Subject: Strong, fast servo for our model cars and helicopters

Hello,

We sell 1:8 cars, large model helicopters and small robot kits, and we want our own digital servo for their steering and control surfaces. We expect to sell 8,000 a year. The factory cost, assembled and tested, should stay near 45 euros.

It has to give 27 kg cm at stall and turn 60 degrees in 0.09 s unloaded, both at 7.4 V, over 180 degrees of travel. It must also hold 3.5 kg on a 20 mm horn for long periods inside a closed body shell, where hardly any air moves. Drivers feel slack in the steering, so play at the horn should be no more than 1.5 degrees when new. Linkages jam now and then, and the servo must not burn out when that happens.

It drops into the standard plate: a cut-out of 41 x 21 mm and M3 screws on a 48 x 10 mm pattern. We have 33 mm of depth below the plate's top face, and the output may stand no more than 19 mm above that face. Mass should be no more than 75 g without the lead.

Our horns have the usual 25-tooth spline, 5.9 mm across and 4 mm deep, and an M3 centre screw. The receiver has three 0.64 mm square pins at 2.54 mm pitch. It supplies 6.0 to 7.4 V, up to 8 A for short moments, and sends the normal servo pulse.

The servo works in the dry, so we don't need a water rating. Our workshop should be able to open it and change gears with ordinary tools.

Please send us a proposal.

Regards,
Purchasing, model division

## Design

**What the brief fixes**

27 kg cm is 2.65 N m. On a 20 mm horn that is about 132 N at stall. Holding 3.5 kg there takes 3.5 × 9.81 × 0.02 = 0.69 N m. The plate limits the body to 41 x 21 mm, so width is the scarce dimension.

**A ratio with almost no freedom**

1. *Motor.* A round can 17 mm across leaves 1.7 mm of metal on each side of its seat in a 20.5 mm case. I take a bought coreless motor 17 x 18 mm: 14 mN m and 6 A at stall, 30,900 rpm free.
2. *Ratio.* With four greased meshes at an estimated 70 % in all, torque needs at least 2.65 / (0.014 × 0.7) = 270:1. Speed allows at most 30,900 / 111 = 278:1. The teeth 10:48, 12:49, 9:37 and 10:34 give 274:1, so stall is 0.014 × 274 × 0.7 = 2.69 N m.
3. *Four meshes, not three.* The output wheel has room for 34 teeth of module 0.5, a step of 3.4. Two further meshes would then need about 9:1 each, and a 90-tooth wheel of module 0.3 is 27 mm across. That is wider than the case.

**Folding the train over the motor**

4. *Two pins.* A straight train has centres of 8.7 + 9.2 + 9.2 + 11 = 38.1 mm, and with the output wheel and the motor it passes 55 mm. I fold it: gears 1 and 3 share a 2 mm centre pin, and gear 2 turns on a 1.5 mm short pin.
5. *Tower.* The short pin lies only 0.5 mm from the motor's axis. It can't move aside far enough to clear the motor pinion, since its wheel has only 0.5 mm to the case lip. A tower on the gear deck therefore bridges the motor pinion and carries the pin. Gear 2's wheel is a hollow hat over the tower.
6. *Output bearings.* Two 6 x 10 x 2.5 ball bearings carry the output. The lower one sits inside the gear's skirt, on a hollow post through which the potentiometer's shaft rises. That saves a bearing's height.
7. *Plain bores elsewhere.* Six more ball bearings for the compound gears would cost money and room. Bought needle rollers serve as pins, with bronze bushes at their upper ends. Gear 3 loads the centre pin with 316 + 117 = 433 N at stall. As a beam resting at both ends, 12.8 mm apart, the pin sees 184 N × 6.05 mm = 1,110 N mm, or about 1,400 MPa. Only a hardened pin takes that.

**Teeth that are strong, light and tight**

8. *Wheels.* All four are 7075-T6, hard anodised. They hold about 2.5 cm³, so steel would add some 13 g and break the mass limit. The price is flank strength, still open. I estimate 1,200 MPa on the output flanks at stall, and the alloy starts to dent at about 850.
9. *Pinions.* The three compound pinions are case-hardened 16MnCr5. The motor's is brass, as its teeth carry only 0.014 / 0.0015 = 9 N.
10. *Play.* The slow meshes set the play at the horn, so they get 0.04 mm backlash and stout 25 degree teeth. The motor mesh gets 0.1, because the motor sits with play and its share is divided by the ratio. The potentiometer's slit blade is squeezed by 0.08 mm in its slot, so the feedback has no lost motion.
11. *Stops.* A 2.5 mm dowel in the output gear meets two shoulders of the top case 5 degrees past the travel. At stall it takes 2.69 / 0.0055 = 490 N. The controller keeps the motor from running into it.

**Getting the heat out**

12. *Metal case.* At 1.5 A the winding (7.4 V / 6 A = 1.23 ohm) gives 1.5² × 1.23 = 2.8 W. Plastic would keep that heat in. The middle case is aluminium and cradles the can, with heat-sink paste between.
13. *Milled, not die cast.* Casting needs three dies, and the bearing and pin seats would still be milled. At 8,000 a year I mill all three pieces from 6061-T6 and anodise them.
14. *Jammed linkage.* A shunt reads the current. The controller holds it to 1.5 A after a second of stall, or at 85 C.

**Board and wires**

15. The 0.8 mm board lies flat on the bottom and carries the controller and an H-bridge. It seats on two feet of the middle case and two collars of the motor, pressed there by a foam pad squeezed from 1.5 to 1 mm. The motor's tags solder straight into it. Three potentiometer wires have a loop of slack, so they can be soldered with the board outside the case. The three-wire lead leaves through a rubber grommet that grips it. No wire crosses the moving joint.
16. *Reversal.* Reversed at full speed, the motor would briefly draw 2 × 7.4 V / 1.23 ohm = 12 A and overload the receiver's supply. The controller therefore first shorts it through the H-bridge, which takes nothing from the supply, until it is down to a tenth of full speed. Reversed then, it draws at most 1.1 × 7.4 / 1.23 = 6.6 A.

**Making**

- Top case, middle case, bottom cover: milled and tumbled, then anodised. The middle case's two pin seats, bearing post and lip are cut in one clamping.
- Output gear: turned, milled, hobbed and hard anodised. Its spline has straight flanks, so the grooves can be milled.
- Wheels: turned, broached, hobbed, hard anodised.
- Compound pinions: turned, reamed, hobbed, teeth hardened. Each spigot is the pinion's own teeth cut down, which key into the wheel.
- Motor pinion: turned, reamed, hobbed. Bushes: turned.
- Grommet: moulded. Pad and label: die-cut. Board: etched, placed, reflowed.
- Bought: motor, potentiometer, bearings, pins, screws, plug, twist tie.

**Assembly and service**

1. Press each compound pinion into its wheel, and the two pins to the floors of their seats in the middle case.
2. Press the brass pinion onto the motor, its shaft standing on an anvil pin through the open end cap. Fit the motor from below and screw it from above.
3. Glue and clamp the potentiometer.
4. Thread the lead through the grommet, solder it and the potentiometer's wires, seat the board and solder the motor tags.
5. Fit gear 1, the output gear with its stop pin and lower bearing, gear 2 and gear 3, greasing each.
6. Press the bushes and upper bearing into the top case and lower it straight down.
7. Fit the cover with its pad and four M2 x 30 screws from below. Test, then apply the label and tie the lead.

For service, those four screws free the top case once the horn is off, and the gears lift out in reverse order.

**Check against the brief**

- Stall torque 27 kg cm: 2.69 N m calculated with 7.4 V at the motor. The lead's 0.5 m of 22 AWG wire (0.027 ohm) loses 0.16 V at 6 A, which leaves 2.63 N m, so a stronger motor is needed. It rests on the 70 % efficiency, so it is to be tested.
- 60 degrees in 0.09 s: 0.089 s before gear drag, which may take only 1.5 %, so that motor must also be faster; to be tested.
- Travel 180 degrees: met, with stops 5 degrees beyond each end.
- Holding 3.5 kg at 20 mm: met for torque. It needs 0.69 / 274 = 2.5 mN m, and the motor gives 3.5 at 1.5 A. Lifting without pause gives 0.67 N m, 2 % less than this load. Holding takes 1.07 A, or 1.4 W; the temperature in a closed shell is to be worked out and tested.
- Play 1.5 degrees: about 1 degree estimated; to be tested.
- Jammed linkage: current limit provided, but it stays at 1.5 A however hot the servo gets, so the controller still needs a cut-off; to be tested.
- Screws: met; the 4.5 mm lug holes pass M3 on 48 x 10.
- Cut-out: to be tested. The body is 40.5 x 20.5 mm, but the grommet stands out 4.2 mm, so the servo has to tip in lead end first. It can tip only 9 degrees (cos = 40.5 / 41), which leaves 0.7 mm for the plate's thickness; for a thicker one the grommet must shrink.
- Depth and height: met, 29.5 mm below and 16.8 mm above the plate's top face.
- Mass 75 g: met. The pieces add up to an estimated 68 g.
- Spline, horn screw and plug: met, with 25 teeth 5.9 mm across and 4 mm deep, M3, and three sockets at 2.54 mm.
- Supply: met by calculation. Of the 8 A allowed, stall draws 6 A and a reversal 6.6 A, as the controller brakes the motor first. The peak, and the time this adds to a reversal, are to be tested.
- Dry use: met; the grommet is the only seal.
- Workshop access: met, with four socket screws.
- Cost 45 euros: not costed; the motor, cases and gears must be quoted before release. Plain bores on bought rollers serve it.

Weak spots that stay open: repeated stalls dent the aluminium flanks and add play. The output and third wheels need hardened steel, some 10 g more, so at least 3 g must come out elsewhere. The output bearings see up to about 300 N at stall on a 20 mm horn, an estimated static safety of only 0.7. At the sustained load it is above 2. Larger bearings don't fit this boss and skirt, so both must grow.

design.py (build123d, millimetres) builds the pieces and their assembly, and ends with product, the parts list, where each made piece names the folder of its shop programs. Its other words: bodies: what moves as one, the first standing still; joins: how the copies of a body hold; joints: a tree, each at 0 in the pose drawn; flexible: thin and springy; couples: gears, screws, belts and cables; cables: drawn only; order: each copy with the way it comes from, and how far; show: about six seconds of the product at work; in_place: wound, tied or threaded where it sits; yearly: how many are made in a year; spec: the ratings, loads, sizes and flows of such a product; drives: what moves each axis; tools: tool points with their payload. Part 1 of 2:

FILE: design.py
"""Standard-size high-voltage servo: coreless motor, four spur meshes, machined aluminium case."""
import math
from collections import namedtuple

from build123d import *


# The servo's own frame: X along the case toward the motor, Y across, Z up the output axis from the base.

# Case
LENGTH, WIDTH, HEIGHT, CORNER_R = 40.5, 20.5, 40, 2
LOW_SEAM, HIGH_SEAM, SEAM_CHAMFER = 5, 26, 0.2
WALL = 1
ROOM_CUT, ROOM_R = 5.75, 3.2  # the room inside has cut corners, where the screws pass
SCREW_X, SCREW_Y = 17.6, 7.6
SCREW_D, SCREW_LENGTH, SCREW_CLEAR, SCREW_TAP_DRILL = 2, 30, 2.2, 1.6
SCREW_THREAD, SCREW_DRILLED = 7.2, 9  # depths in the top case
LIP_HEIGHT, LIP_WALL, LIP_PLAY = 1, 0.8, 0.05
LEAD_IN, SMALL_LEAD_IN = 0.3, 0.15

# Top case
LUG_SPAN, LUG_Z, LUG_THICK, LUG_R = 54.5, 29.5, 2.5, 2.5
LUG_PITCH_X, LUG_PITCH_Y, LUG_HOLE = 49, 10, 4.5  # also passes M3 screws on the standard servo pattern, 48 x 10
LUG_MOUTH, LUG_TIP_R = 3.6, 0.4
CROWN_R, CROWN_CHAMFER = 1.5, 0.8
BLEND_R = 0.5  # at the roots of the lugs and the boss
BOSS_D, BOSS_HEIGHT, BOSS_CHAMFER = 13, 2, 0.5
DISH_D, DISH_DEPTH, NOTCH_WIDTH, NOTCHES = 10.2, 0.5, 1, 4
SHAFT_HOLE = 6.4
LABEL_X, LABEL_LENGTH, LABEL_WIDTH, LABEL_R, LABEL_THICK = 8.7, 18.6, 14.6, 2, 0.1
LABEL_RECESS, LABEL_PLAY = 0.2, 0.2
ROOF = 38.6
PAD_Z, PAD_WIDTH = 37.5, 6  # rib that holds the bushes
STOP_Z, STOP_FROM, STOP_TO, STOP_Y, STOP_R = 33.7, 1.75, 4.5, 5, 2.1  # shoulders beside the output axis

# Bottom cover
FLOOR, COVER_CUT, COVER_R, COVER_CHAMFER = 0.8, 7, 2.1, 0.4
HEAD_BORE, HEAD_DEPTH = 4, 2.2
TONGUE_LENGTH, MOTOR_CLEAR = 3.6, 0.15
BAY_WIDTH, BAY_LENGTH, BAY_R = 9.4, 4, 1.1  # room for the grommet's inner flange

# Grommet: the neck lies in the cover's notch
NECK_WIDTH, NECK_HEIGHT = 5.5, 3
NECK_SQUEEZE, WIRE_GRIP = 0.4, 0.15  # the case squeezes the neck and the rubber grips the lead, as its strain relief
LEAD_Z = LOW_SEAM - NECK_HEIGHT / 2
FLANGE_WIDTH, FLANGE_HEIGHT, FLANGE_THICK, FLANGE_R = 7, 5.2, 1.4, 0.6
NOSE_LENGTH, NOSE_ROOT, NOSE_TIP = 2.8, (6, 3.6), (5.1, 2.5)
KEEPER_WIDTH, KEEPER_HEIGHT, KEEPER_THICK = 7, 4.6, 0.9  # inner flange, behind both the cover and the middle case
WIRE_D = 1.3

# Gear train, 274 : 1
Teeth = namedtuple("Teeth", "module count shift backlash angle", defaults=(0, 20))
SHIFT, BACKLASH = 0.4, 0.05
MOTOR_BACKLASH = 0.1  # wider, since the motor sits with play in a seat on the other side of the deck
SPREAD = 0.17  # further shift that brings the second mesh to the centres of the third
MOTOR_PINION, WHEEL_1 = Teeth(0.3, 10, SHIFT), Teeth(0.3, 48, -SHIFT, MOTOR_BACKLASH)
PINION_1, WHEEL_2 = Teeth(0.3, 12, SHIFT + SPREAD), Teeth(0.3, 49, -SHIFT, BACKLASH)
# The two slow meshes carry 117 and 316 N at stall and set the play at the horn: stout teeth, and a backlash of which the hard anodising takes 0.025
SLOW_SHIFT, SLOW_BACKLASH, SLOW_ANGLE = 0.25, 0.04, 25
PINION_2, WHEEL_3 = Teeth(0.4, 9, SLOW_SHIFT, 0, SLOW_ANGLE), Teeth(0.4, 37, -SLOW_SHIFT, SLOW_BACKLASH, SLOW_ANGLE)
PINION_3, OUTPUT_WHEEL = Teeth(0.5, 10, SLOW_SHIFT, 0, SLOW_ANGLE), Teeth(0.5, 34, -SLOW_SHIFT, SLOW_BACKLASH, SLOW_ANGLE)


def centres(pinion, wheel):
    return pinion.module * (pinion.count + wheel.count) / 2


def tip_d(teeth):
    return teeth.module * (teeth.count + 2 + 2 * teeth.shift)


OUTPUT_X = -10
CENTRE_X = OUTPUT_X + centres(PINION_3, OUTPUT_WHEEL)
SHORT_X = CENTRE_X + centres(PINION_2, WHEEL_3)
MOTOR_X = CENTRE_X + centres(MOTOR_PINION, WHEEL_1)

# The gear pins stand on the floors of blind seats in the middle case, and end 0.1 under the roof of their bushes' seats
Pin = namedtuple("Pin", "x d length")
CENTRE_PIN, SHORT_PIN, PIN_TOP, PIN_END_R = Pin(CENTRE_X, 2, 17.8), Pin(SHORT_X, 1.5, 11.8), 39.2, 0.2
BUSH_D, BUSH_LENGTH, BUSH_Z = 4, 2, 37.3
PRESS, BUSH_PRESS, PIN_PRESS = 0.03, 0.05, 0.015  # interference of spigots, of bushes (turned h8, in seats milled H9), and of the gear pins (sorted 0/-0.002, in seats gauged H7)
GEAR_PLAY, BUSH_PLAY = 0.03, 0.04  # of the reamed bores on the pins; pressing takes 0.01 of a bush's

# A pinion's spigot is its own teeth, cut down; they key into the wheel's broached hole
Pinion = namedtuple("Pinion", "teeth pin z length spigot_d spigot_length spigot_up hole_d wheel_turn", defaults=(0,))
GEAR_1 = Pinion(PINION_1, CENTRE_PIN, 24.55, 2.95, 3.9, 1.05, False, 3.5)
GEAR_2 = Pinion(PINION_2, SHORT_PIN, 30.55, 6.7, 4, 2.8, False, 3.4, 180)
GEAR_3 = Pinion(PINION_3, CENTRE_PIN, 27.55, 9.7, 5.6, 3.6, True, 4.9)
WHEEL_1_FACE, WHEEL_2_FACE, WHEEL_3_FACE, OUTPUT_FACE = 1, 1.4, 3.5, 5.6
SINK_OVER = 0.03  # a wheel's countersink passes the spigot by so much a side
HAT_D, HAT_BORE, HAT_HEIGHT, HAT_ROOF = 9.2, 7.6, 7.5, 2.7
MOTOR_PINION_Z, MOTOR_PINION_LENGTH = 22.2, 3.8

# Output gear, from the underside of its skirt
BEARING_BORE, BEARING_D, BEARING_WIDTH, BEARING_INNER_D = 6, 10, 2.5, 7.2  # MR106
LOW_BEARING_Z, TOP_BEARING_Z, BEARING_SEAT = 25.9, 38.1, 9.99  # seats to N7
JOURNAL_D, RELIEF_D, RELIEF_DEPTH = 5.99, 8.6, 0.2
SKIRT_D, SKIRT_HEIGHT, END_PLAY = 12, 1.85, 0.1
COLLAR_D, COLLAR_HEIGHT = 6.4, 0.5  # under the top bearing; wheel 3 runs below it
SPLINE_TEETH, SPLINE_D, SPLINE_ROOT = 25, 5.9, 5.3  # standard 25-tooth servo horn spline, straight flanks in 90 degree grooves
SPLINE_LENGTH, SPLINE_RUN_OUT, SPLINE_TOP, SPLINE_CHAMFER = 4, 1.2, 46.3, 0.25
JOURNAL_TOP = SPLINE_TOP - SPLINE_LENGTH - SPLINE_RUN_OUT
HORN_SCREW, HORN_TAP_DRILL, HORN_THREAD, HORN_DRILLED, HORN_SINK = 3, 2.5, 5.5, 7.5, 3.6
SOCKET_LENGTH, SOCKET_WIDTH, SOCKET_DEPTH = 4.4, 1.92, 6  # it squeezes the potentiometer's slit blade by 0.08, so there is no lost motion
STOP_PIN_D, STOP_PIN_R, STOP_PIN_LENGTH, STOP_PIN_DEPTH = 2.5, 5.5, 6, 3.9  # it stops 5 degrees past the travel
STOP_PIN_DRILL, STOP_PIN_DRILLED, STOP_PIN_PRESS = 2.3, 4.4, 0.015
TRAVEL, HORN_R = 180, 20

# Middle case: the gear deck, sunk below the seam, and what hangs under it
UNDER_DECK, DECK_THICK, SEAT_HEIGHT, SEAT_PLAY = 21, 1.8, 4.5, 0.1
DECK, SEAT_Z = UNDER_DECK + DECK_THICK, UNDER_DECK - SEAT_HEIGHT
POST_SHOULDER_D, POST_BORE = 6.8, 3.8
PIN_BOSS_D, THRUST_D, THRUST_TOP, THRUST_HEIGHT = 5, 3.6, 24.5, 0.2
TOWER_D, TOWER_TOP, TOWER_CLEAR = 7, 30.5, 0.25
PINION_ROOM_D, PINION_ROOM_TOP = 4.5, 26.4  # 0.33 clear of the motor pinion's tips
PILOT_D, PILOT_HEIGHT, PILOT_PLAY = 6, 0.8, 0.04
CLAMP_SCREW_X, CLAMP_RELIEF, CLAMP_RELIEF_LENGTH, CLAMP_RELIEF_WIDTH, CLAMP_HEEL_X = -2.7, 0.3, 10, 4, -0.9
RIB_X, RIB_Y, RIB_R, FOOT_CLEAR = -8.6, 7.8, 1.5, 0.25  # two ribs end in feet, on which the board seats

# Motor and potentiometer
MOTOR_D, MOTOR_LENGTH, MOTOR_SHAFT, MOTOR_SHAFT_OUT = 17, 18, 1.5, 5
MOTOR_PINION_PRESS = 0.02  # reamed H7, on a shaft ground to h6
MOTOR_PINION_BORE = MOTOR_SHAFT - MOTOR_PINION_PRESS
MOTOR_SCREW_PITCH, MOTOR_SCREW_D, MOTOR_SCREW_LENGTH, MOTOR_SCREW_CLEAR, MOTOR_THREAD = 11, 1.6, 4, 1.8, 3.5
TAG_PITCH, TAG_D, TAG_LENGTH = 9, 1, 1.7
TAG_COLLAR_D, TAG_COLLAR = 2.2, 0.4  # on the insulating end cap; the board seats on them
POT_SIDE, POT_SHAFT, POT_SHAFT_OUT, POT_BLADE, POT_BLADE_LENGTH = 11, 3.5, 10.6, 2, 3.2
POT_SLIT, POT_SLIT_LENGTH = 0.5, 5
POT_TAG_X, POT_TAG_PITCH, POT_TAG_DROP, POT_WIRE_D = -6.2, 2.5, 6, 0.7
POT_LOOP_X, POT_LOOP_TOP, POT_LOOP_LOW, POT_LOOP_R = -7, 12, 6.4, 2.5  # the wires' slack, under the potentiometer
CLAMP_SCREW_LENGTH, WASHER_D, WASHER_THICK = 5, 6, 0.6

# Board, and the foam pad that presses it on its seats, squeezed by a third
BOARD_THICK, BOARD_LENGTH, BOARD_WIDTH, BOARD_CUT, BOARD_R = 0.8, 36, 17.6, 5.7, 1
BOARD_TOP = UNDER_DECK - MOTOR_LENGTH - TAG_COLLAR
FOAM_THICK, FOAM_HOLE = 1.5, 3
TAG_HOLE, POT_WIRE_HOLE, POT_WIRE_STEP = 1.3, 0.6, 1.1
POT_PADS = [(-15.3 + POT_WIRE_STEP * k, 4.2 + POT_WIRE_STEP * k) for k in range(3)]
LEAD_PAD_X, LEAD_PAD_PITCH = -15.8, 1.7

# Plug: JR servo socket for three 0.64 square pins, from its front face
PLUG_LENGTH, PLUG_WIDTH, PLUG_THICK, PLUG_PITCH = 14, 7.9, 2.6, 2.54
GRIP_LENGTH, GRIP_WIDTH, GRIP_THICK = 5.6, 8.5, 3
CAVITY, CONTACT, CONTACT_LENGTH, PIN_HOLE, FRONT_WALL = 1.8, 1.6, 10, 1, 0.8
WINDOW_FROM, WINDOW_LENGTH, LATCH_LENGTH, LATCH_WIDTH = 3.2, 2.2, 3, 1.1
PLUG_AT, PLUG_HEADING, PLUG_RISE = (35.3, -84.2, 6.5), -31, 8

# Twist tie round the hank
TIE_SPAN, TIE_HEIGHT, TIE_BAND, TIE_THICK, TIE_SKEW = 9.8, 6.4, 2.2, 0.25, 8
TIE_AT, TIE_HEADING = (3.7, -66, TIE_HEIGHT / 2), -22

LEAD = [(5, -27, 10.2, 0), (8.2, -29, 9.8, 0), (12.5, -31, 8.6, -10), (17.3, -34.5, 6.6, -30), (20.2, -41.4, 4.6, -50),
        (19.6, -48.5, 3, -50), (17.9, -56, 2.1, -35), (14.4, -61.8, 2, -15), (9.3, -64, 2, -5), (3.5, -62.7, 2, -5),
        (-2.5, -59.2, 2, -10), (-9, -55.6, 2, -10), (-13.8, -54.9, 2, -15), (-16, -57.7, 2, -40), (-14.6, -61.6, 1.8, -55),
        (-10.1, -64.4, 1.8, -55), (-3, -65.6, 1.8, -45), (8.6, -66.9, 1.8, -45), (16.8, -67.5, 1.6, -60),
        (23.8, -67.4, 1.6, -60), (30.2, -67.2, 1.6, -65), (35.6, -69, 1.8, -50), (37.8, -72.4, 2, -15), (35.6, -74.7, 1.8, 40),
        (30.4, -74, 1.6, 70), (21.1, -71.7, 1.6, 70), (11.2, -70, 1.8, 35), (0.8, -69.1, 2, 0), (-6.9, -68, 2, -5),
        (-12.8, -66.4, 2.2, 0), (-16.6, -63.2, 3, 5), (-16.6, -59.2, 4.4, -20), (-13.1, -57.4, 5.2, -55),
        (-7.3, -59.2, 5.2, -70), (-0.7, -63.1, 5.1, -85), (6.3, -67, 5.1, -90)]

ON = (Align.CENTER, Align.CENTER, Align.MIN)
UNDER = (Align.CENTER, Align.CENTER, Align.MAX)
SCREWS = [(sx * SCREW_X, sy * SCREW_Y) for sx in (-1, 1) for sy in (-1, 1)]
MOTOR_SCREWS = [(MOTOR_X, side * MOTOR_SCREW_PITCH / 2) for side in (-1, 1)]
MOTOR_TAGS = [(MOTOR_X + side * TAG_PITCH / 2, 0) for side in (-1, 1)]
RIBS = [(RIB_X, side * (RIB_Y + RIB_R)) for side in (-1, 1)]
ROOM_LENGTH, ROOM_WIDTH = LENGTH - 2 * WALL, WIDTH - 2 * WALL


# Sketches

def case_outline(radius=CORNER_R):
    with BuildSketch() as outline:
        RectangleRounded(LENGTH, WIDTH, radius)
    return outline.sketch


def octagon(length, width, cut, radius):
    with BuildSketch() as outline:
        Rectangle(length, width)
        chamfer(outline.vertices(), cut)
        fillet(outline.vertices(), radius)
    return outline.sketch


def room(inset=0):
    """The room in the middle and the top case."""
    return octagon(ROOM_LENGTH - 2 * inset, ROOM_WIDTH - 2 * inset, ROOM_CUT - inset * (2 - math.sqrt(2)), ROOM_R - inset)


def cover_room():
    with BuildSketch() as outline:
        add(octagon(ROOM_LENGTH, ROOM_WIDTH, COVER_CUT, COVER_R))
        with Locations(((BAY_LENGTH - ROOM_LENGTH) / 2, 0)):
            RectangleRounded(BAY_LENGTH, BAY_WIDTH, BAY_R)
    return outline.sketch


def tongues():
    """Four tongues that locate the cover in the cut corners of the middle case."""
    inward = (LIP_PLAY + LIP_WALL / 2) / math.sqrt(2)
    x, y = (ROOM_LENGTH - ROOM_CUT) / 2 - inward, (ROOM_WIDTH - ROOM_CUT) / 2 - inward
    with BuildSketch() as outline:
        for sx in (-1, 1):
            for sy in (-1, 1):
                with Locations((sx * x, sy * y)):
                    SlotOverall(TONGUE_LENGTH, LIP_WALL, rotation=-45 * sx * sy)
    return outline.sketch


def ribbed_room():
    with BuildSketch() as outline:
        add(room())
        with Locations(*RIBS):
            Circle(RIB_R, mode=Mode.SUBTRACT)
        fillet([v for v in outline.vertices().filter_by_position(Axis.X, RIB_X - RIB_R, RIB_X + RIB_R) if abs(v.Y) < RIB_Y + RIB_R - 0.01], ROOM_R)
    return outline.sketch


def feet():
    """The ribs' ends, which reach into the cover."""
    with BuildSketch() as outline:
        with Locations(*RIBS):
            Circle(RIB_R)
        Rectangle(ROOM_LENGTH, ROOM_WIDTH - 2 * FOOT_CLEAR, mode=Mode.INTERSECT)
    return outline.sketch


def seat_room():
    """Just under the deck: a cradle round the motor, and a bay in which the potentiometer's side lies against a cross wall."""
    end, wall = -ROOM_LENGTH / 2, OUTPUT_X + (POT_SIDE + SEAT_PLAY) / 2
    with BuildSketch() as outline:
        with Locations(((end + wall) / 2, 0)):
            Rectangle(wall - end, 2 * RIB_Y)
        chamfer(outline.vertices().group_by(Axis.X)[0], ROOM_CUT - ROOM_WIDTH / 2 + RIB_Y)
        fillet(outline.vertices(), ROOM_R)
        with Locations((MOTOR_X, 0)):
            Circle((MOTOR_D + SEAT_PLAY) / 2)
    return outline.sketch


def clamp_relief():
    """The cross wall is relieved under the screw, so the washer bears on its heel and on the potentiometer."""
    with BuildSketch() as outline:
        with Locations((CLAMP_HEEL_X - CLAMP_RELIEF_WIDTH / 2, 0)):
            SlotOverall(CLAMP_RELIEF_LENGTH, CLAMP_RELIEF_WIDTH, rotation=90)
    return outline.sketch


def tower():
    """It bridges the motor pinion and carries the short pin; wheel 1 passes in front of it."""
    with BuildSketch() as outline:
        with Locations((SHORT_X, 0)):
            Circle(TOWER_D / 2)
        with Locations((CENTRE_X, 0)):
            Circle(tip_d(WHEEL_1) / 2 + TOWER_CLEAR, mode=Mode.SUBTRACT)
    return outline.sketch


def lug_outline():
    with BuildSketch() as outline:
        RectangleRounded(LUG_SPAN, WIDTH, LUG_R)
        with GridLocations(LUG_PITCH_X, LUG_PITCH_Y, 2, 2):
            Circle(LUG_HOLE / 2, mode=Mode.SUBTRACT)
        with GridLocations(LUG_SPAN, LUG_PITCH_Y, 2, 2):
            Rectangle(LUG_SPAN - LUG_PITCH_X, LUG_MOUTH, mode=Mode.SUBTRACT)
        fillet([v for v in outline.vertices() if abs(v.X) > LUG_SPAN / 2 - 0.01 and abs(v.Y) < (LUG_PITCH_Y + LUG_HOLE) / 2], LUG_TIP_R)
    return outline.sketch


def upper_room():
    """The room under the roof, less the two shoulders that the stop pin meets."""
    with BuildSketch() as outline:
        add(room())
        with Locations((OUTPUT_X + (STOP_FROM + STOP_TO) / 2, 0)):
            with GridLocations(0, ROOM_WIDTH, 1, 2):
                Rectangle(STOP_TO - STOP_FROM, ROOM_WIDTH - 2 * STOP_Y, mode=Mode.SUBTRACT)
        roots = outline.vertices().filter_by_position(Axis.X, OUTPUT_X, 0)
        fillet([v for v in roots if abs(v.Y) > STOP_Y + 1], STOP_R)
    return outline.sketch


def bush_pad():
    with BuildSketch() as outline:
        with Locations(((CENTRE_X + SHORT_X) / 2, 0)):
            SlotCenterToCenter(SHORT_X - CENTRE_X, PAD_WIDTH)
    return outline.sketch


def label_outline(play=0):
    with BuildSketch() as outline:
        RectangleRounded(LABEL_LENGTH + 2 * play, LABEL_WIDTH + 2 * play, LABEL_R + play)
    return outline.sketch


def board_outline():
    return octagon(BOARD_LENGTH, BOARD_WIDTH, BOARD_CUT, BOARD_R)


def polar(radius, angle):
    return radius * math.cos(angle), radius * math.sin(angle)


def toothed(teeth, outer_d=None, inner_d=None):
    """Involute teeth, one of them on +X, between two diameters (tip and root, if not given)."""
    angle, pitch_r = math.radians(teeth.angle), teeth.module * teeth.count / 2
    base_r = pitch_r * math.cos(angle)
    outer_r = (outer_d or tip_d(teeth)) / 2
    inner_r = inner_d / 2 if inner_d else pitch_r - teeth.module * (1.25 - teeth.shift)
    thickness = teeth.module * (math.pi / 2 + 2 * teeth.shift * math.tan(angle)) - teeth.backlash

    def half(r):
        slope = math.acos(min(base_r / r, 1))
        return thickness / (2 * pitch_r) + math.tan(angle) - angle - math.tan(slope) + slope

    start_r = max(inner_r, base_r)
    radii = [start_r + (outer_r - start_r) * k / 4 for k in range(5)]
    step = 2 * math.pi / teeth.count
    with BuildSketch() as outline:
        with BuildLine():
            for k in range(teeth.count):
                for side in (-1, 1):
                    Spline([polar(r, k * step + side * half(r)) for r in radii])
                    if start_r > inner_r:
                        Line(*[polar(r, k * step + side * half(r)) for r in (inner_r, start_r)])
                ThreePointArc([polar(outer_r, k * step + side * half(outer_r)) for side in (-1, 0, 1)])
                ThreePointArc([polar(inner_r, k * step + a) for a in (half(inner_r), step / 2, step - half(inner_r))])
        make_face()
    return outline.sketch


def meshed(teeth):
    """A pinion stands with a gap toward -X, so that a tooth of its wheel goes in."""
    return Rot(0, 0, 180 + 180 / teeth.count)


def keyed_hole(pinion):
    """A wheel's hole for the pinion's spigot."""
    return Rot(0, 0, -pinion.wheel_turn) * meshed(pinion.teeth) * toothed(pinion.teeth, pinion.spigot_d - PRESS, pinion.hole_d)


def serration(root_d):
    """A star of 90 degree grooves, one of them on +X."""
    half = math.pi / SPLINE_TEETH
    radii = root_d / 2, root_d / 2 / (math.cos(half) - math.sin(half))
    with BuildSketch() as outline:
        Polygon(*[polar(radii[k % 2], k * half) for k in range(2 * SPLINE_TEETH)], align=None)
    return outline.sketch


def rims(part, z, diameter):
    """The circular edges of that diameter at that height."""
    return [e for e in part.edges().filter_by(GeomType.CIRCLE) if abs(e.center().Z - z) < 1e-3 and abs(2 * e.radius - diameter) < 1e-3]


def level(part, z):
    """The largest flat face at that height."""
    return part.faces().filter_by(Plane.XY).filter_by_position(Axis.Z, z - 1e-3, z + 1e-3).sort_by(SortBy.AREA)[-1]


def drill_point(diameter):
    return diameter / 2 / math.tan(math.radians(59))


# The case

def make_bottom_cover():
    with BuildPart() as cover:
        extrude(case_outline(), LOW_SEAM)
        chamfer(cover.edges().group_by(Axis.Z)[0], COVER_CHAMFER)
        chamfer(cover.edges().group_by(Axis.Z)[-1], SEAM_CHAMFER)
        extrude(Pos(0, 0, LOW_SEAM) * tongues(), LIP_HEIGHT)
        chamfer(cover.edges().group_by(Axis.Z)[-1], LEAD_IN)
        extrude(Pos(0, 0, FLOOR) * cover_room(), LOW_SEAM - FLOOR, mode=Mode.SUBTRACT)
        with Locations((MOTOR_X, 0, BOARD_TOP)):  # room for the motor's end
            Cylinder(MOTOR_D / 2 + MOTOR_CLEAR, LOW_SEAM, align=ON, mode=Mode.SUBTRACT)
        with Locations((-LENGTH / 2, 0, LEAD_Z)):  # notch for the grommet
            Box(3 * WALL, NECK_WIDTH, NECK_HEIGHT, mode=Mode.SUBTRACT)
        with Locations(*SCREWS):
            Cylinder(SCREW_CLEAR / 2, LOW_SEAM, align=ON, mode=Mode.SUBTRACT)
            Cylinder(HEAD_BORE / 2, HEAD_DEPTH, align=ON, mode=Mode.SUBTRACT)
    return cover.part


def make_middle_case():
    post_top = LOW_BEARING_Z + BEARING_WIDTH - RELIEF_DEPTH
    with BuildPart() as case:
        extrude(Pos(0, 0, LOW_SEAM) * case_outline(), HIGH_SEAM - LOW_SEAM)
        extrude(Pos(0, 0, HIGH_SEAM) * room(LIP_PLAY), LIP_HEIGHT)
        chamfer(case.edges().group_by(Axis.Z)[-1], LEAD_IN)
        extrude(Pos(0, 0, DECK) * room(LIP_PLAY + LIP_WALL), HIGH_SEAM + LIP_HEIGHT - DECK, mode=Mode.SUBTRACT)
        # Under the deck: room, seats of the motor and the potentiometer, feet for the board
        extrude(Pos(0, 0, LOW_SEAM) * ribbed_room(), SEAT_Z - LOW_SEAM, mode=Mode.SUBTRACT)
        extrude(Pos(0, 0, SEAT_Z) * seat_room(), SEAT_HEIGHT, mode=Mode.SUBTRACT)
        chamfer(rims(case, SEAT_Z, MOTOR_D + SEAT_PLAY), LEAD_IN)
        extrude(Pos(0, 0, SEAT_Z) * clamp_relief(), CLAMP_RELIEF, mode=Mode.SUBTRACT)
        extrude(Pos(0, 0, BOARD_TOP) * feet(), LOW_SEAM - BOARD_TOP)
        # On the deck: post of the lower bearing, the centre pin's boss with the thrust face of gear 1, tower
        with Locations((OUTPUT_X, 0, DECK)):
            Cylinder(POST_SHOULDER_D / 2, LOW_BEARING_Z - DECK, align=ON)
            Cylinder(JOURNAL_D / 2, post_top - DECK, align=ON)
        chamfer(rims(case, post_top, JOURNAL_D), LEAD_IN)
        with Locations((CENTRE_X, 0, DECK)):
            Cylinder(PIN_BOSS_D / 2, THRUST_TOP - THRUST_HEIGHT - DECK, align=ON)
            Cylinder(THRUST_D / 2, THRUST_TOP - DECK, align=ON)
        extrude(Pos(0, 0, DECK) * tower(), TOWER_TOP - DECK)
        for pin, mouth in ((CENTRE_PIN, THRUST_TOP), (SHORT_PIN, TOWER_TOP)):
            with Locations((pin.x, 0, mouth)):
                CounterSinkHole((pin.d - PIN_PRESS) / 2, pin.d / 2 + SMALL_LEAD_IN, mouth - PIN_TOP + pin.length, 90)
        # Pilots of the motor and the potentiometer, and the ways for their shafts
        with Locations((MOTOR_X, 0, UNDER_DECK), (OUTPUT_X, 0, UNDER_DECK)):
            Cylinder((PILOT_D + PILOT_PLAY) / 2, PILOT_HEIGHT + SEAT_PLAY, align=ON, mode=Mode.SUBTRACT)
        with Locations((MOTOR_X, 0, UNDER_DECK)):
            Cylinder(PINION_ROOM_D / 2, PINION_ROOM_TOP - UNDER_DECK, align=ON, mode=Mode.SUBTRACT)
        with Locations((OUTPUT_X, 0, post_top)):
            Hole(POST_BORE / 2, post_top - UNDER_DECK)
        with Locations(*[(x, y, DECK) for x, y in MOTOR_SCREWS]):
            Hole(MOTOR_SCREW_CLEAR / 2, DECK_THICK)
        with Locations((CLAMP_SCREW_X, 0, DECK)):
            Hole(SCREW_D / 2, DECK - SEAT_Z)
        with Locations(*[(x, y, HIGH_SEAM) for x, y in SCREWS]):
            Hole(SCREW_CLEAR / 2, HIGH_SEAM - LOW_SEAM)
    return case.part


def make_top_case():
    lug_top, boss_top, seat_top = LUG_Z + LUG_THICK, HEIGHT + BOSS_HEIGHT, TOP_BEARING_Z + BEARING_WIDTH
    with BuildPart() as case:
        # The crown blends into a plate, which is then trimmed to the lugs
        with Locations((0, 0, LUG_Z)):
            Box(2 * LUG_SPAN, 2 * WIDTH, LUG_THICK, align=ON)
        extrude(Pos(0, 0, lug_top) * case_outline(CROWN_R), HEIGHT - lug_top)
        fillet(level(case, lug_top).inner_wires()[0].edges(), BLEND_R)
        extrude(lug_outline(), HEIGHT, mode=Mode.INTERSECT)
        chamfer(case.edges().group_by(Axis.Z)[-1], CROWN_CHAMFER)
        extrude(Pos(0, 0, HIGH_SEAM) * case_outline(), LUG_Z - HIGH_SEAM)
        chamfer(case.edges().group_by(Axis.Z)[0], SEAM_CHAMFER)
        extrude(Pos(LABEL_X, 0, HEIGHT) * label_outline(LABEL_PLAY), -LABEL_RECESS, mode=Mode.SUBTRACT)
        # Boss with its dish and notches
        with Locations((OUTPUT_X, 0, HEIGHT)):
            Cylinder(BOSS_D / 2, BOSS_HEIGHT, align=ON)
        chamfer(case.edges().group_by(Axis.Z)[-1], BOSS_CHAMFER)
        fillet(rims(case, HEIGHT, BOSS_D), BLEND_R)
        with Locations((OUTPUT_X, 0, boss_top)):
            CounterBoreHole(SHAFT_HOLE / 2, DISH_D / 2, DISH_DEPTH, boss_top - ROOF)
            with PolarLocations((BOSS_D + DISH_D) / 4, NOTCHES):
                Box(BOSS_D - DISH_D, NOTCH_WIDTH, DISH_DEPTH, align=UNDER, mode=Mode.SUBTRACT)
        # Gear room, stop shoulders and the seats of the bearing and the bushes
        extrude(Pos(0, 0, HIGH_SEAM) * room(), STOP_Z - HIGH_SEAM, mode=Mode.SUBTRACT)
        chamfer(level(case, HIGH_SEAM).inner_wires()[0].edges(), LEAD_IN)
        extrude(Pos(0, 0, STOP_Z) * upper_room(), ROOF - STOP_Z, mode=Mode.SUBTRACT)
        extrude(Pos(0, 0, PAD_Z) * bush_pad(), ROOF - PAD_Z)
        with Locations((OUTPUT_X, 0, ROOF)):
            Cylinder(BEARING_SEAT / 2, seat_top - ROOF, align=ON, mode=Mode.SUBTRACT)
            Cylinder(RELIEF_D / 2, seat_top + RELIEF_DEPTH - ROOF, align=ON, mode=Mode.SUBTRACT)
        with Locations((CENTRE_X, 0, BUSH_Z), (SHORT_X, 0, BUSH_Z)):
            Cylinder(BUSH_D / 2, BUSH_LENGTH, align=ON, mode=Mode.SUBTRACT)
        chamfer(rims(case, ROOF, BEARING_SEAT), LEAD_IN)
        chamfer(rims(case, PAD_Z, BUSH_D), SMALL_LEAD_IN)
        with Locations(*[(x, y, HIGH_SEAM) for x, y in SCREWS]):
            Cylinder(SCREW_D / 2, SCREW_THREAD, align=ON, mode=Mode.SUBTRACT)
            Cylinder(SCREW_TAP_DRILL / 2, SCREW_DRILLED, align=ON, mode=Mode.SUBTRACT)
    return case.part


def make_label():
    with BuildPart() as label:
        extrude(label_outline(), LABEL_THICK)
    return label.part


def make_insulating_pad():
    with BuildPart() as pad:
        extrude(board_outline(), FOAM_THICK)
        with Locations(*MOTOR_TAGS):
            Hole(FOAM_HOLE / 2)
    return pad.part


def wire_way():
    with BuildSketch(Plane.YZ) as way:
        SlotOverall(3 * WIRE_D - WIRE_GRIP, WIRE_D - WIRE_GRIP)
    return way.sketch


def make_grommet():
    """From the case's outer face, the nose toward -X."""
    with BuildPart() as grommet:
        with BuildSketch(Plane.YZ):
            RectangleRounded(FLANGE_WIDTH, FLANGE_HEIGHT, FLANGE_R)
        extrude(amount=-FLANGE_THICK)
        chamfer(grommet.edges().group_by(Axis.X)[0], FLANGE_R / 2)
        for x, (width, height) in ((-FLANGE_THICK, NOSE_ROOT), (-FLANGE_THICK - NOSE_LENGTH, NOSE_TIP)):
            with BuildSketch(Plane.YZ.offset(x)):
                RectangleRounded(width, height, height / 3)
        loft()
        with BuildSketch(Plane.YZ):
            Rectangle(NECK_WIDTH + NECK_SQUEEZE, NECK_HEIGHT + NECK_SQUEEZE)
        extrude(amount=WALL)
        with BuildSketch(Plane.YZ.offset(WALL)):
            RectangleRounded(KEEPER_WIDTH, KEEPER_HEIGHT, FLANGE_R / 2)
        extrude(amount=KEEPER_THICK)
        extrude(wire_way(), 2 * NOSE_LENGTH, both=True, mode=Mode.SUBTRACT)
    return grommet.part


# The gear train

def make_pinion(pinion):
    """The spigot's end is chamfered down to the wheel's hole, as its pilot."""
    end, shoulder = (pinion.length, pinion.length - pinion.spigot_length) if pinion.spigot_up else (0, pinion.spigot_length)
    with BuildPart() as gear:
        with Locations((0, 0, shoulder)):
            Cylinder(pinion.spigot_d / 2, pinion.spigot_length, align=ON if pinion.spigot_up else UNDER)
            Cylinder(tip_d(pinion.teeth), pinion.length - pinion.spigot_length, align=UNDER if pinion.spigot_up else ON)
        chamfer(rims(gear, end, pinion.spigot_d), (pinion.spigot_d - pinion.hole_d) / 2)
        extrude(toothed(pinion.teeth), pinion.length, mode=Mode.INTERSECT)
        Hole((pinion.pin.d + GEAR_PLAY) / 2)
        chamfer(rims(gear, end, pinion.pin.d + GEAR_PLAY), SMALL_LEAD_IN)
    return gear.part


def make_pinion_1():
    return make_pinion(GEAR_1)


def make_pinion_2():
    return make_pinion(GEAR_2)


def make_pinion_3():
    return make_pinion(GEAR_3)


def make_flat_wheel(teeth, face, pinion):
    """The spigot enters by the countersunk side."""
    with BuildPart() as wheel:
        extrude(toothed(teeth), face)
        with Locations(Plane.XY.rotated((180, 0, 0)) if pinion.spigot_up else Plane.XY.offset(face)):
            CounterSinkHole(pinion.hole_d / 2 - SMALL_LEAD_IN, pinion.spigot_d / 2 + SINK_OVER, face, 90)
        extrude(keyed_hole(pinion), face, mode=Mode.SUBTRACT)
    return wheel.part


def make_wheel_1():
    return make_flat_wheel(WHEEL_1, WHEEL_1_FACE, GEAR_1)


def make_wheel_2():
    """A hat that covers the tower and lifts its pinion to the level of wheel 3."""
    with BuildPart() as wheel:
        extrude(toothed(WHEEL_2), WHEEL_2_FACE)
        Cylinder(HAT_D / 2, HAT_HEIGHT, align=ON)
        Cylinder(HAT_BORE / 2, HAT_HEIGHT - HAT_ROOF, align=ON, mode=Mode.SUBTRACT)
        with Locations((0, 0, HAT_HEIGHT)):
            CounterSinkHole(GEAR_2.hole_d / 2 - SMALL_LEAD_IN, GEAR_2.spigot_d / 2 + SINK_OVER, HAT_ROOF, 90)
        extrude(keyed_hole(GEAR_2), HAT_HEIGHT, mode=Mode.SUBTRACT)
    return wheel.part


def make_wheel_3():
    return make_flat_wheel(WHEEL_3, WHEEL_3_FACE, GEAR_3)


def make_motor_pinion():
    with BuildPart() as gear:
        extrude(toothed(MOTOR_PINION), MOTOR_PINION_LENGTH)
        Hole(MOTOR_PINION_BORE / 2)
        chamfer(rims(gear, 0, MOTOR_PINION_BORE), SMALL_LEAD_IN)
    return gear.part


def make_output_gear():
    top, journal_top, wheel_top = SPLINE_TOP - LOW_BEARING_Z, JOURNAL_TOP - LOW_BEARING_Z, SKIRT_HEIGHT + OUTPUT_FACE
    with BuildPart() as gear:
        Cylinder(SPLINE_D / 2, top, align=ON)
        chamfer(rims(gear, top, SPLINE_D), SPLINE_CHAMFER)
        with BuildPart(mode=Mode.INTERSECT):
            sections = (top, SPLINE_ROOT), (top - SPLINE_LENGTH, SPLINE_ROOT), (journal_top, JOURNAL_D)
            loft([Pos(0, 0, z) * serration(root_d) for z, root_d in sections], ruled=True)
        Cylinder(JOURNAL_D / 2, journal_top, align=ON)
        with Locations((0, 0, TOP_BEARING_Z - END_PLAY - LOW_BEARING_Z)):
            Cylinder(COLLAR_D / 2, COLLAR_HEIGHT, align=UNDER)
        Cylinder(SKIRT_D / 2, SKIRT_HEIGHT, align=ON)
        extrude(Pos(0, 0, SKIRT_HEIGHT) * toothed(OUTPUT_WHEEL), OUTPUT_FACE)
        # From below: seat of the lower bearing, and the potentiometer's socket
        Cylinder(BEARING_SEAT / 2, BEARING_WIDTH, align=ON, mode=Mode.SUBTRACT)
        Cylinder(RELIEF_D / 2, BEARING_WIDTH + RELIEF_DEPTH, align=ON, mode=Mode.SUBTRACT)
        chamfer(rims(gear, 0, BEARING_SEAT), LEAD_IN)
        with BuildSketch():
            SlotOverall(SOCKET_LENGTH, SOCKET_WIDTH)
        extrude(amount=SOCKET_DEPTH, mode=Mode.SUBTRACT)
        chamfer(level(gear, BEARING_WIDTH + RELIEF_DEPTH).inner_wires()[0].edges(), LEAD_IN)
        # From above: M3 for the horn screw, and the stop pin's hole
        with Locations((0, 0, top)):
            CounterSinkHole(HORN_SCREW / 2, HORN_SINK / 2, HORN_THREAD, 90)
            Hole(HORN_TAP_DRILL / 2, HORN_DRILLED)
        with Locations((-STOP_PIN_R, 0, wheel_top)):
            Cylinder((STOP_PIN_D - STOP_PIN_PRESS) / 2, STOP_PIN_DEPTH, align=UNDER, mode=Mode.SUBTRACT)
            Cylinder(STOP_PIN_DRILL / 2, STOP_PIN_DRILLED, align=UNDER, mode=Mode.SUBTRACT)
        chamfer(rims(gear, wheel_top, STOP_PIN_D - STOP_PIN_PRESS), SMALL_LEAD_IN)
    return gear.part


def make_bush(pin):
    with BuildPart() as bush:
        Cylinder((BUSH_D + BUSH_PRESS) / 2, BUSH_LENGTH, align=ON)
        chamfer(bush.edges().group_by(Axis.Z)[-1], SMALL_LEAD_IN)
        Hole((pin.d + BUSH_PLAY) / 2)
        chamfer(rims(bush, 0, pin.d + BUSH_PLAY), SMALL_LEAD_IN)
    return bush.part


def make_pin_bush():
    return make_bush(CENTRE_PIN)


def make_short_pin_bush():
    return make_bush(SHORT_PIN)


def make_control_board():
    with BuildPart() as board:
        extrude(board_outline(), BOARD_THICK)
        with Locations(*MOTOR_TAGS):
            Hole(TAG_HOLE / 2)
        with Locations(*POT_PADS):
            Hole(POT_WIRE_HOLE / 2)
    return board.part


# Bought parts

def make_gear_pin(size):
    with BuildPart() as pin:
        Cylinder(size.d / 2, size.length, align=ON)
        fillet(pin.edges().filter_by(GeomType.CIRCLE), PIN_END_R)
    return pin.part


def make_stop_pin():
    with BuildPart() as pin:
        Cylinder(STOP_PIN_D / 2, STOP_PIN_LENGTH, align=ON)
        chamfer(pin.edges().filter_by(GeomType.CIRCLE), SMALL_LEAD_IN)
    return pin.part


def make_bearing_inner_ring():
    with BuildPart() as ring:
        Cylinder(BEARING_INNER_D / 2, BEARING_WIDTH, align=ON)
        Hole(BEARING_BORE / 2)
        chamfer(rims(ring, 0, BEARING_BORE) + rims(ring, BEARING_WIDTH, BEARING_BORE), 0.1)
    return ring.part


def make_bearing_outer_ring():
    with BuildPart() as ring:
        Cylinder(BEARING_D / 2, BEARING_WIDTH, align=ON)
        chamfer(ring.edges().filter_by(GeomType.CIRCLE), 0.1)
        Hole(BEARING_INNER_D / 2 + 0.03)
        with Locations((0, 0, 0), (0, 0, BEARING_WIDTH)):
            Cylinder(RELIEF_D / 2 + 0.1, 2 * LEAD_IN, mode=Mode.SUBTRACT)
    return ring.part


def make_motor_can():
    """From its front face, the shaft toward +Z."""
    with BuildPart() as can:
        Cylinder(MOTOR_D / 2, MOTOR_LENGTH, align=UNDER)
        chamfer(can.edges().filter_by(GeomType.CIRCLE), LEAD_IN)
        Cylinder(PILOT_D / 2, PILOT_HEIGHT, align=ON)
        chamfer(can.edges().group_by(Axis.Z)[-1], SMALL_LEAD_IN)
        Hole(MOTOR_SHAFT / 2 + 0.02)  # the end cap is open behind the shaft
        with GridLocations(0, MOTOR_SCREW_PITCH, 1, 2):
            Hole(MOTOR_SCREW_D / 2, MOTOR_THREAD)
        with Locations((0, 0, -MOTOR_LENGTH)):
            with GridLocations(TAG_PITCH, 0, 2, 1):
                Cylinder(TAG_COLLAR_D / 2, TAG_COLLAR, align=UNDER)
                Cylinder(TAG_D / 2, TAG_LENGTH, align=UNDER)
    return can.part


def make_motor_rotor():
    with BuildPart() as rotor:
        with Locations((0, 0, MOTOR_SHAFT_OUT)):
            Cylinder(MOTOR_SHAFT / 2, MOTOR_SHAFT_OUT + MOTOR_LENGTH - 2, align=UNDER)
        chamfer(rotor.edges().group_by(Axis.Z)[-1], SMALL_LEAD_IN)
    return rotor.part


def make_potentiometer_body():
    """From its front face, the shaft toward +Z, three tags at -X."""
    with BuildPart() as body:
        with BuildSketch():
            RectangleRounded(POT_SIDE, POT_SIDE, 1)
        extrude(amount=-SEAT_HEIGHT)
        Cylinder(PILOT_D / 2, PILOT_HEIGHT, align=ON)
        chamfer(body.edges().group_by(Axis.Z)[-1], SMALL_LEAD_IN)
        Hole(POT_SHAFT / 2 + 0.03, SEAT_HEIGHT - 1)
        with Locations((POT_TAG_X, 0, -SEAT_HEIGHT / 2)):
            with GridLocations(0, POT_TAG_PITCH, 1, 3):
                Box(1.2, 1.2, 0.3, align=(Align.MIN, Align.CENTER, Align.MAX))
                Box(0.3, 1.2, POT_TAG_DROP - SEAT_HEIGHT / 2, align=UNDER)
    return body.part


def make_potentiometer_shaft():
    with BuildPart() as shaft:
        with Locations((0, 0, POT_SHAFT_OUT)):
            Cylinder(POT_SHAFT / 2, POT_SHAFT_OUT + SEAT_HEIGHT - 1.2, align=UNDER)
            with GridLocations(0, POT_BLADE + POT_SHAFT, 1, 2):
                Box(POT_SHAFT, POT_SHAFT, POT_BLADE_LENGTH, align=UNDER, mode=Mode.SUBTRACT)
        chamfer(shaft.edges().group_by(Axis.Z)[-1], LEAD_IN)
        with Locations((0, 0, POT_SHAFT_OUT)):
            Box(2 * POT_SHAFT, POT_SLIT, POT_SLIT_LENGTH, align=UNDER, mode=Mode.SUBTRACT)
    return shaft.part


def make_case_screw():
    """ISO 4762 M2"""
    with BuildPart() as screw:
        Cylinder(1.9, 2, align=ON)
        chamfer(screw.edges().group_by(Axis.Z)[-1], 0.2)
        Cylinder(SCREW_D / 2, SCREW_LENGTH, align=UNDER)
        chamfer(screw.edges().group_by(Axis.Z)[0], 0.24)
        with BuildSketch(Plane.XY.offset(2)):
            RegularPolygon(0.75, 6, major_radius=False)
        extrude(amount=-1.1, mode=Mode.SUBTRACT)
    return screw.part


def make_pan_screw(d, length):
    """ISO 7045, cross recess"""
    with BuildPart() as screw:
        Cylinder(d, 0.8 * d, align=ON)
        fillet(screw.edges().group_by(Axis.Z)[-1], 0.4 * d)
        Cylinder(d / 2, length, align=UNDER)
        chamfer(screw.edges().group_by(Axis.Z)[0], 0.12 * d)
        with Locations((0, 0, 0.8 * d)):
            with PolarLocations(0, 2, angular_range=180):
                Box(d, 0.22 * d, 0.5 * d, align=UNDER, mode=Mode.SUBTRACT)
    return screw.part


def make_clamp_washer():
    with BuildPart() as washer:
        Cylinder(WASHER_D / 2, WASHER_THICK, align=ON)
        Hole(SCREW_CLEAR / 2)
    return washer.part


def make_plug_housing():
    """Front face at x = 0, the wires toward -X, the latches on top."""
    back, top = (Align.MAX, Align.CENTER, Align.CENTER), (Align.MAX, Align.CENTER, Align.MAX)
    with BuildPart() as plug:
        Box(PLUG_LENGTH, PLUG_WIDTH, PLUG_THICK, align=back)
        chamfer(plug.edges().filter_by(Axis.X).group_by(Axis.Z)[0], 0.4)  # these key it in the receiver
        with Locations((GRIP_LENGTH - PLUG_LENGTH, 0, PLUG_THICK / 2)):
            Box(GRIP_LENGTH, GRIP_WIDTH, GRIP_THICK, align=top)
        with GridLocations(0, PLUG_PITCH, 1, 3):
            Box(FRONT_WALL, PIN_HOLE, PIN_HOLE, align=back, mode=Mode.SUBTRACT)
            Box(FRONT_WALL / 3, 1.4 * PIN_HOLE, 1.4 * PIN_HOLE, align=back, mode=Mode.SUBTRACT)
            with Locations((-FRONT_WALL, 0, 0)):
                Box(PLUG_LENGTH, CAVITY, CAVITY, align=back, mode=Mode.SUBTRACT)
            with Locations((-WINDOW_FROM, 0, PLUG_THICK / 2)):
                Box(WINDOW_LENGTH, CAVITY, PLUG_THICK / 2, align=top, mode=Mode.SUBTRACT)
                with GridLocations(0, (CAVITY + LATCH_WIDTH) / 2, 1, 2):
                    Box(WINDOW_LENGTH + LATCH_LENGTH, (CAVITY - LATCH_WIDTH) / 2, PLUG_THICK / 2, align=top, mode=Mode.SUBTRACT)
    return plug.part


def make_plug_contact():
    back = (Align.MAX, Align.CENTER, Align.CENTER)
    with BuildPart() as contact:
        with Locations((-FRONT_WALL, 0, 0)):
            Box(CONTACT_LENGTH, CAVITY, CONTACT, align=back)
            Box(CONTACT_LENGTH / 2, PIN_HOLE, PIN_HOLE, align=back, mode=Mode.SUBTRACT)
        with Locations((-WINDOW_FROM - WINDOW_LENGTH / 2, 0, CONTACT / 2)):  # the lance that the latch holds
            Box(WINDOW_LENGTH / 2, LATCH_WIDTH, 0.35, align=ON)
    return contact.part


def make_twist_tie():
    with BuildPart() as tie:
        for side in (-1, 1):
            with BuildSketch(Plane.YZ.rotated((0, 0, side * TIE_SKEW / 2)).offset(side * TIE_BAND / 2)):
                SlotOverall(TIE_SPAN, TIE_HEIGHT)
                SlotOverall(TIE_SPAN - 2 * TIE_THICK, TIE_HEIGHT - 2 * TIE_THICK, mode=Mode.SUBTRACT)
            extrude(amount=TIE_BAND / 2, both=True)
        with Locations((TIE_BAND / 2, -TIE_BAND / 2, TIE_HEIGHT / 2 - TIE_THICK / 2)):  # its folded end
            Box(TIE_BAND, 2 * TIE_BAND, 2 * TIE_THICK, rotation=(0, 0, -TIE_SKEW), align=ON)
    return tie.part


SERVO = Plane((0, 0, WIDTH / 2), x_dir=(0, 1, 0), z_dir=(1, 0, 0)).location
PLUG = Pos(PLUG_AT) * Rot(0, 0, PLUG_HEADING) * Rot(0, -PLUG_RISE, 0)
FLIP = Rot(180, 0, 0)
AXIS = [1, 0, 0]


def at(x, y, z):
    return SERVO * Pos(x, y, z)


def spot(x, y, z):
    return list(at(x, y, z).position)


def wire(d, finish, points):
    """A cable through points, heading at each from the one before to the one after."""
    points = [Vector(p) for p in points]
    ways = [(points[min(k + 1, len(points) - 1)] - points[max(k - 1, 0)]).normalized() for k in range(len(points))]
    return {"d": d, "finish": finish, "through": [["case", list(p), list(w)] for p, w in zip(points, ways)]}


def lead_wire(side, finish):
    """From its pad through the grommet and the hank to its contact; side is 1 for brown, 0 for red, -1 for orange."""
    points = [spot(LEAD_PAD_X, side * LEAD_PAD_PITCH, BOARD_TOP + WIRE_D / 2)]
    points += [spot(x, side * WIRE_D, LEAD_Z) for x in (-BOARD_LENGTH / 2 - 0.2, -LENGTH / 2 - FLANGE_THICK, -LENGTH / 2 - FLANGE_THICK - NOSE_LENGTH)]
    middle = [Vector(station[:3]) for station in LEAD]
    for k, (*_, roll) in enumerate(LEAD):
        ahead = (middle[min(k + 1, len(LEAD) - 1)] - middle[max(k - 1, 0)]).normalized()
        left = Vector(0, 0, 1).cross(ahead).normalized()
        across = ahead.cross(left) * math.cos(math.radians(roll)) + left * math.sin(math.radians(roll))
        points.append(middle[k] + across * side * WIRE_D)
    points += [(PLUG * Pos(x, -side * PLUG_PITCH, 0)).position for x in (-PLUG_LENGTH - 3, -PLUG_LENGTH, -FRONT_WALL - CONTACT_LENGTH)]
    return wire(WIRE_D, finish, points)


def pot_wire(k, finish):
    """From its tag to its pad by a loop of slack, so that the board is soldered outside the case."""
    tag, pad, loop_x = (OUTPUT_X + POT_TAG_X, (k - 1) * POT_TAG_PITCH), POT_PADS[k], POT_LOOP_X + k * POT_WIRE_STEP
    path = FilletPolyline((*tag, UNDER_DECK - POT_TAG_DROP), (*tag, POT_LOOP_TOP), (loop_x, tag[1], POT_LOOP_TOP),
                          (loop_x, pad[1], POT_LOOP_LOW), (*pad, POT_LOOP_LOW), (*pad, BOARD_TOP), radius=POT_LOOP_R)
    return wire(POT_WIRE_D, finish, [spot(*path.position_at(n / 24)) for n in range(25)])

if __name__ == "__main__":
    inner_ring, outer_ring = make_bearing_inner_ring(), make_bearing_outer_ring()
    case_screw, motor_screw, contact = make_case_screw(), make_pan_screw(MOTOR_SCREW_D, MOTOR_SCREW_LENGTH), make_plug_contact()
    clamp_z = SEAT_Z - WASHER_THICK
    assembly = Compound(children=[
        SERVO * make_middle_case(),  # Middle case-1
        SERVO * make_top_case(),  # Top case-1
        SERVO * make_bottom_cover(),  # Bottom cover-1
        *[at(x, y, HEAD_DEPTH) * FLIP * case_screw for x, y in SCREWS],  # Case screw
        at(LABEL_X, 0, HEIGHT - LABEL_RECESS) * make_label(),  # Label-1
        at(-LENGTH / 2, 0, LEAD_Z) * make_grommet(),  # Grommet-1
        at(0, 0, FLOOR) * make_insulating_pad(),  # Insulating pad-1
        at(0, 0, BOARD_TOP - BOARD_THICK) * make_control_board(),  # Control board-1
        at(MOTOR_X, 0, UNDER_DECK) * make_motor_can(),  # Motor can-1
        at(MOTOR_X, 0, UNDER_DECK) * make_motor_rotor(),  # Motor rotor-1
        *[at(x, y, DECK) * motor_screw for x, y in MOTOR_SCREWS],  # Motor screw
        at(MOTOR_X, 0, MOTOR_PINION_Z) * meshed(MOTOR_PINION) * make_motor_pinion(),  # Motor pinion-1
        at(OUTPUT_X, 0, UNDER_DECK) * make_potentiometer_body(),  # Potentiometer body-1
        at(OUTPUT_X, 0, UNDER_DECK) * make_potentiometer_shaft(),  # Potentiometer shaft-1
        at(CLAMP_SCREW_X, 0, clamp_z) * make_clamp_washer(),  # Clamp washer-1
        at(CLAMP_SCREW_X, 0, clamp_z) * FLIP * make_pan_screw(SCREW_D, CLAMP_SCREW_LENGTH),  # Clamp screw-1
        at(CENTRE_X, 0, PIN_TOP - CENTRE_PIN.length) * make_gear_pin(CENTRE_PIN),  # Centre pin-1
        at(SHORT_X, 0, PIN_TOP - SHORT_PIN.length) * make_gear_pin(SHORT_PIN),  # Short pin-1
        at(CENTRE_X, 0, BUSH_Z) * make_pin_bush(),  # Pin bush-1
        at(SHORT_X, 0, BUSH_Z) * make_short_pin_bush(),  # Short pin bush-1
        at(CENTRE_X, 0, GEAR_1.z) * meshed(PINION_1) * make_pinion_1(),  # First pinion-1
        at(CENTRE_X, 0, GEAR_1.z + GEAR_1.spigot_length - WHEEL_1_FACE) * make_wheel_1(),  # First wheel-1
        at(SHORT_X, 0, GEAR_2.z) * meshed(PINION_2) * make_pinion_2(),  # Second pinion-1
        at(SHORT_X, 0, GEAR_2.z + GEAR_2.spigot_length - HAT_HEIGHT) * Rot(0, 0, GEAR_2.wheel_turn) * make_wheel_2(),  # Second wheel-1
        at(CENTRE_X, 0, GEAR_3.z) * meshed(PINION_3) * make_pinion_3(),  # Third pinion-1
        at(CENTRE_X, 0, GEAR_3.z + GEAR_3.length - GEAR_3.spigot_length) * make_wheel_3(),  # Third wheel-1
        at(OUTPUT_X, 0, LOW_BEARING_Z) * make_output_gear(),  # Output gear-1
        at(OUTPUT_X - STOP_PIN_R, 0, LOW_BEARING_Z + SKIRT_HEIGHT + OUTPUT_FACE - STOP_PIN_DEPTH) * make_stop_pin(),  # Stop pin-1
        *[at(OUTPUT_X, 0, z) * inner_ring for z in (LOW_BEARING_Z, TOP_BEARING_Z)],  # Bearing inner ring
        *[at(OUTPUT_X, 0, z) * outer_ring for z in (LOW_BEARING_Z, TOP_BEARING_Z)],  # Bearing outer ring
        PLUG * make_plug_housing(),  # Plug housing-1
        *[PLUG * Pos(0, side * PLUG_PITCH, 0) * contact for side in (-1, 0, 1)],  # Plug contact
        Pos(TIE_AT) * Rot(0, 0, TIE_HEADING) * make_twist_tie(),  # Twist tie-1
    ])

MOTOR = f"coreless DC motor {MOTOR_D} x {MOTOR_LENGTH}, shaft {MOTOR_SHAFT}, 7.4 V, rated 11 W (1.5 A), 30900 rpm free, stall 14 mN m at 6 A, end cap open behind the shaft"
POTENTIOMETER = "servo potentiometer 11 mm, 5k linear, 220 degrees, flatted and slit shaft"
BEARING = "miniature ball bearing MR106, 6 x 10 x 2.5"
CLAMP_SCREW = f"pan head screw M2 x {CLAMP_SCREW_LENGTH} with captive washer {WASHER_D} x {WASHER_THICK}, ISO 10644"
JR_PLUG = "JR servo plug, 3 sockets, 2.54 mm pitch, crimped on the lead"
ABOVE, BELOW = [1, 0, 0], [-1, 0, 0]

product = {
    "name": "Coreless digital RC servo, standard size, 27 kg cm",
    "yearly": 8000,
    "pieces": {
        "Top case": {"folder": "top_case", "material": "aluminium 6061-T6", "finish": "#1b1b1c anodised aluminium",
                     "threads": [{"male": False, "d": SCREW_D, "pitch": 0.4, "from": [x, y, HIGH_SEAM], "to": [x, y, HIGH_SEAM + SCREW_THREAD]} for x, y in SCREWS]},
        "Middle case": {"folder": "middle_case", "material": "aluminium 6061-T6", "finish": "#58585a anodised aluminium"},
        "Bottom cover": {"folder": "bottom_cover", "material": "aluminium 6061-T6", "finish": "#1b1b1c anodised aluminium"},
        "Output gear": {"folder": "output_gear", "material": "aluminium 7075-T6", "finish": "aluminium"},
        "First wheel": {"folder": "first_wheel", "material": "aluminium 7075-T6", "finish": "aluminium"},
        "Second wheel": {"folder": "second_wheel", "material": "aluminium 7075-T6", "finish": "aluminium"},
        "Third wheel": {"folder": "third_wheel", "material": "aluminium 7075-T6", "finish": "aluminium"},
        "First pinion": {"folder": "first_pinion", "material": "case-hardening steel 16MnCr5", "finish": "steel"},
        "Second pinion": {"folder": "second_pinion", "material": "case-hardening steel 16MnCr5", "finish": "steel"},
        "Third pinion": {"folder": "third_pinion", "material": "case-hardening steel 16MnCr5", "finish": "steel"},
        "Motor pinion": {"folder": "motor_pinion", "material": "brass C360", "finish": "brass"},
        "Pin bush": {"folder": "pin_bush", "material": "phosphor bronze", "finish": "bronze"},
        "Short pin bush": {"folder": "short_pin_bush", "material": "phosphor bronze", "finish": "bronze"},
        "Control board": {"folder": "control_board", "material": "FR4", "finish": "green plastic"},
        "Insulating pad": {"folder": "insulating_pad", "material": "foam", "finish": "dark grey foam"},
        "Grommet": {"folder": "grommet", "material": "rubber NBR", "finish": "black rubber"},
        "Label": {"folder": "label", "material": "PET", "finish": "white plastic"},
        "Motor can": {"bought": MOTOR, "material": "steel, nickel plated", "finish": "nickel", "grams": 18.5,
                      "threads": [{"male": False, "d": MOTOR_SCREW_D, "pitch": 0.35, "from": [0, y, 0], "to": [0, y, -MOTOR_THREAD]} for _, y in MOTOR_SCREWS]},
        "Motor rotor": {"bought": MOTOR, "material": "stainless steel", "finish": "steel", "grams": 0.3},
        "Potentiometer body": {"bought": POTENTIOMETER, "material": "PBT-GF30", "finish": "black plastic", "grams": 1},
        "Potentiometer shaft": {"bought": POTENTIOMETER, "material": "acetal (POM)", "finish": "black plastic", "grams": 0.15},
        "Bearing inner ring": {"bought": BEARING, "material": "bearing steel 100Cr6", "finish": "steel", "grams": 0.2},
        "Bearing outer ring": {"bought": BEARING, "material": "bearing steel 100Cr6", "finish": "steel", "grams": 0.35},
        "Centre pin": {"bought": f"needle roller {CENTRE_PIN.d} x {CENTRE_PIN.length}, flat ends, G2, sorted 0/-0.002, DIN 5402-3", "material": "hardened steel, 60 HRC", "finish": "ground steel", "grams": 0.44},
        "Short pin": {"bought": f"needle roller {SHORT_PIN.d} x {SHORT_PIN.length}, flat ends, G2, sorted 0/-0.002, DIN 5402-3", "material": "hardened steel, 60 HRC", "finish": "ground steel", "grams": 0.16},
        "Stop pin": {"bought": f"hardened dowel pin {STOP_PIN_D} m6 x {STOP_PIN_LENGTH}, steel, ISO 8734", "material": "hardened steel, 60 HRC", "finish": "ground steel", "grams": 0.23},
        # All seven screws are set with removable thread-locking compound
        "Case screw": {"bought": f"ISO4762 M2x{SCREW_LENGTH}", "finish": "blackened steel"},
        "Motor screw": {"bought": f"ISO7045 M1.6x{MOTOR_SCREW_LENGTH}"},
        "Clamp screw": {"bought": CLAMP_SCREW, "material": "steel", "finish": "zinc steel", "grams": 0.25,
                        "threads": [{"male": True, "d": SCREW_D, "pitch": 0.4, "from": [0, 0, -WASHER_THICK], "to": [0, 0, -CLAMP_SCREW_LENGTH]}]},
        "Clamp washer": {"bought": CLAMP_SCREW, "material": "steel", "finish": "zinc steel", "grams": 0.12},
        "Plug housing": {"bought": JR_PLUG, "material": "PA6", "finish": "black plastic", "grams": 0.25},
        "Plug contact": {"bought": JR_PLUG, "material": "phosphor bronze", "finish": "nickel", "grams": 0.06},
        "Twist tie": {"bought": "foil twist tie, gold", "material": "PET foil on steel wire", "finish": "gold", "grams": 0.1, "flexible": True},
    },
    "bodies": {
        "case": ["Middle case-1"],
        "output": ["Output gear-1", "Stop pin-1", "Potentiometer shaft-1", "Bearing outer ring-1", "Bearing inner ring-2"],
        "gear 3": ["Third pinion-1", "Third wheel-1"],
        "gear 2": ["Second pinion-1", "Second wheel-1"],
        "gear 1": ["First pinion-1", "First wheel-1"],
        "rotor": ["Motor rotor-1", "Motor pinion-1"],
    },
    "joins": [
        ["First pinion-1", "First wheel-1", "press"], ["Second pinion-1", "Second wheel-1", "press"], ["Third pinion-1", "Third wheel-1", "press"],
        ["Motor pinion-1", "Motor rotor-1", "press"], ["Stop pin-1", "Output gear-1", "press"],
        ["Centre pin-1", "Middle case-1", "press"], ["Short pin-1", "Middle case-1", "press"],
        ["Pin bush-1", "Top case-1", "press"], ["Short pin bush-1", "Top case-1", "press"],
        ["Bearing outer ring-1", "Output gear-1", "press"], ["Bearing outer ring-2", "Top case-1", "press"],
        ["Potentiometer shaft-1", "Output gear-1", "press"], ["Potentiometer body-1", "Middle case-1", "glue"],
        ["Control board-1", "Motor can-1", "solder"], ["Insulating pad-1", "Bottom cover-1", "glue"], ["Label-1", "Top case-1", "glue"],
    ],
    "joints": [
        {"name": "output", "type": "hinge", "on": "case", "moves": "output", "at": spot(OUTPUT_X, 0, TOP_BEARING_Z), "axis": AXIS, "range": [-TRAVEL / 2, TRAVEL / 2]},
        {"name": "gear 3", "type": "hinge", "on": "case", "moves": "gear 3", "at": spot(CENTRE_X, 0, GEAR_3.z + GEAR_3.length / 2), "axis": AXIS},
        {"name": "gear 2", "type": "hinge", "on": "case", "moves": "gear 2", "at": spot(SHORT_X, 0, GEAR_2.z + GEAR_2.length / 2), "axis": AXIS},
        {"name": "gear 1", "type": "hinge", "on": "case", "moves": "gear 1", "at": spot(CENTRE_X, 0, GEAR_1.z + GEAR_1.length / 2), "axis": AXIS},
        {"name": "rotor", "type": "hinge", "on": "case", "moves": "rotor", "at": spot(MOTOR_X, 0, UNDER_DECK), "axis": AXIS},
    ],
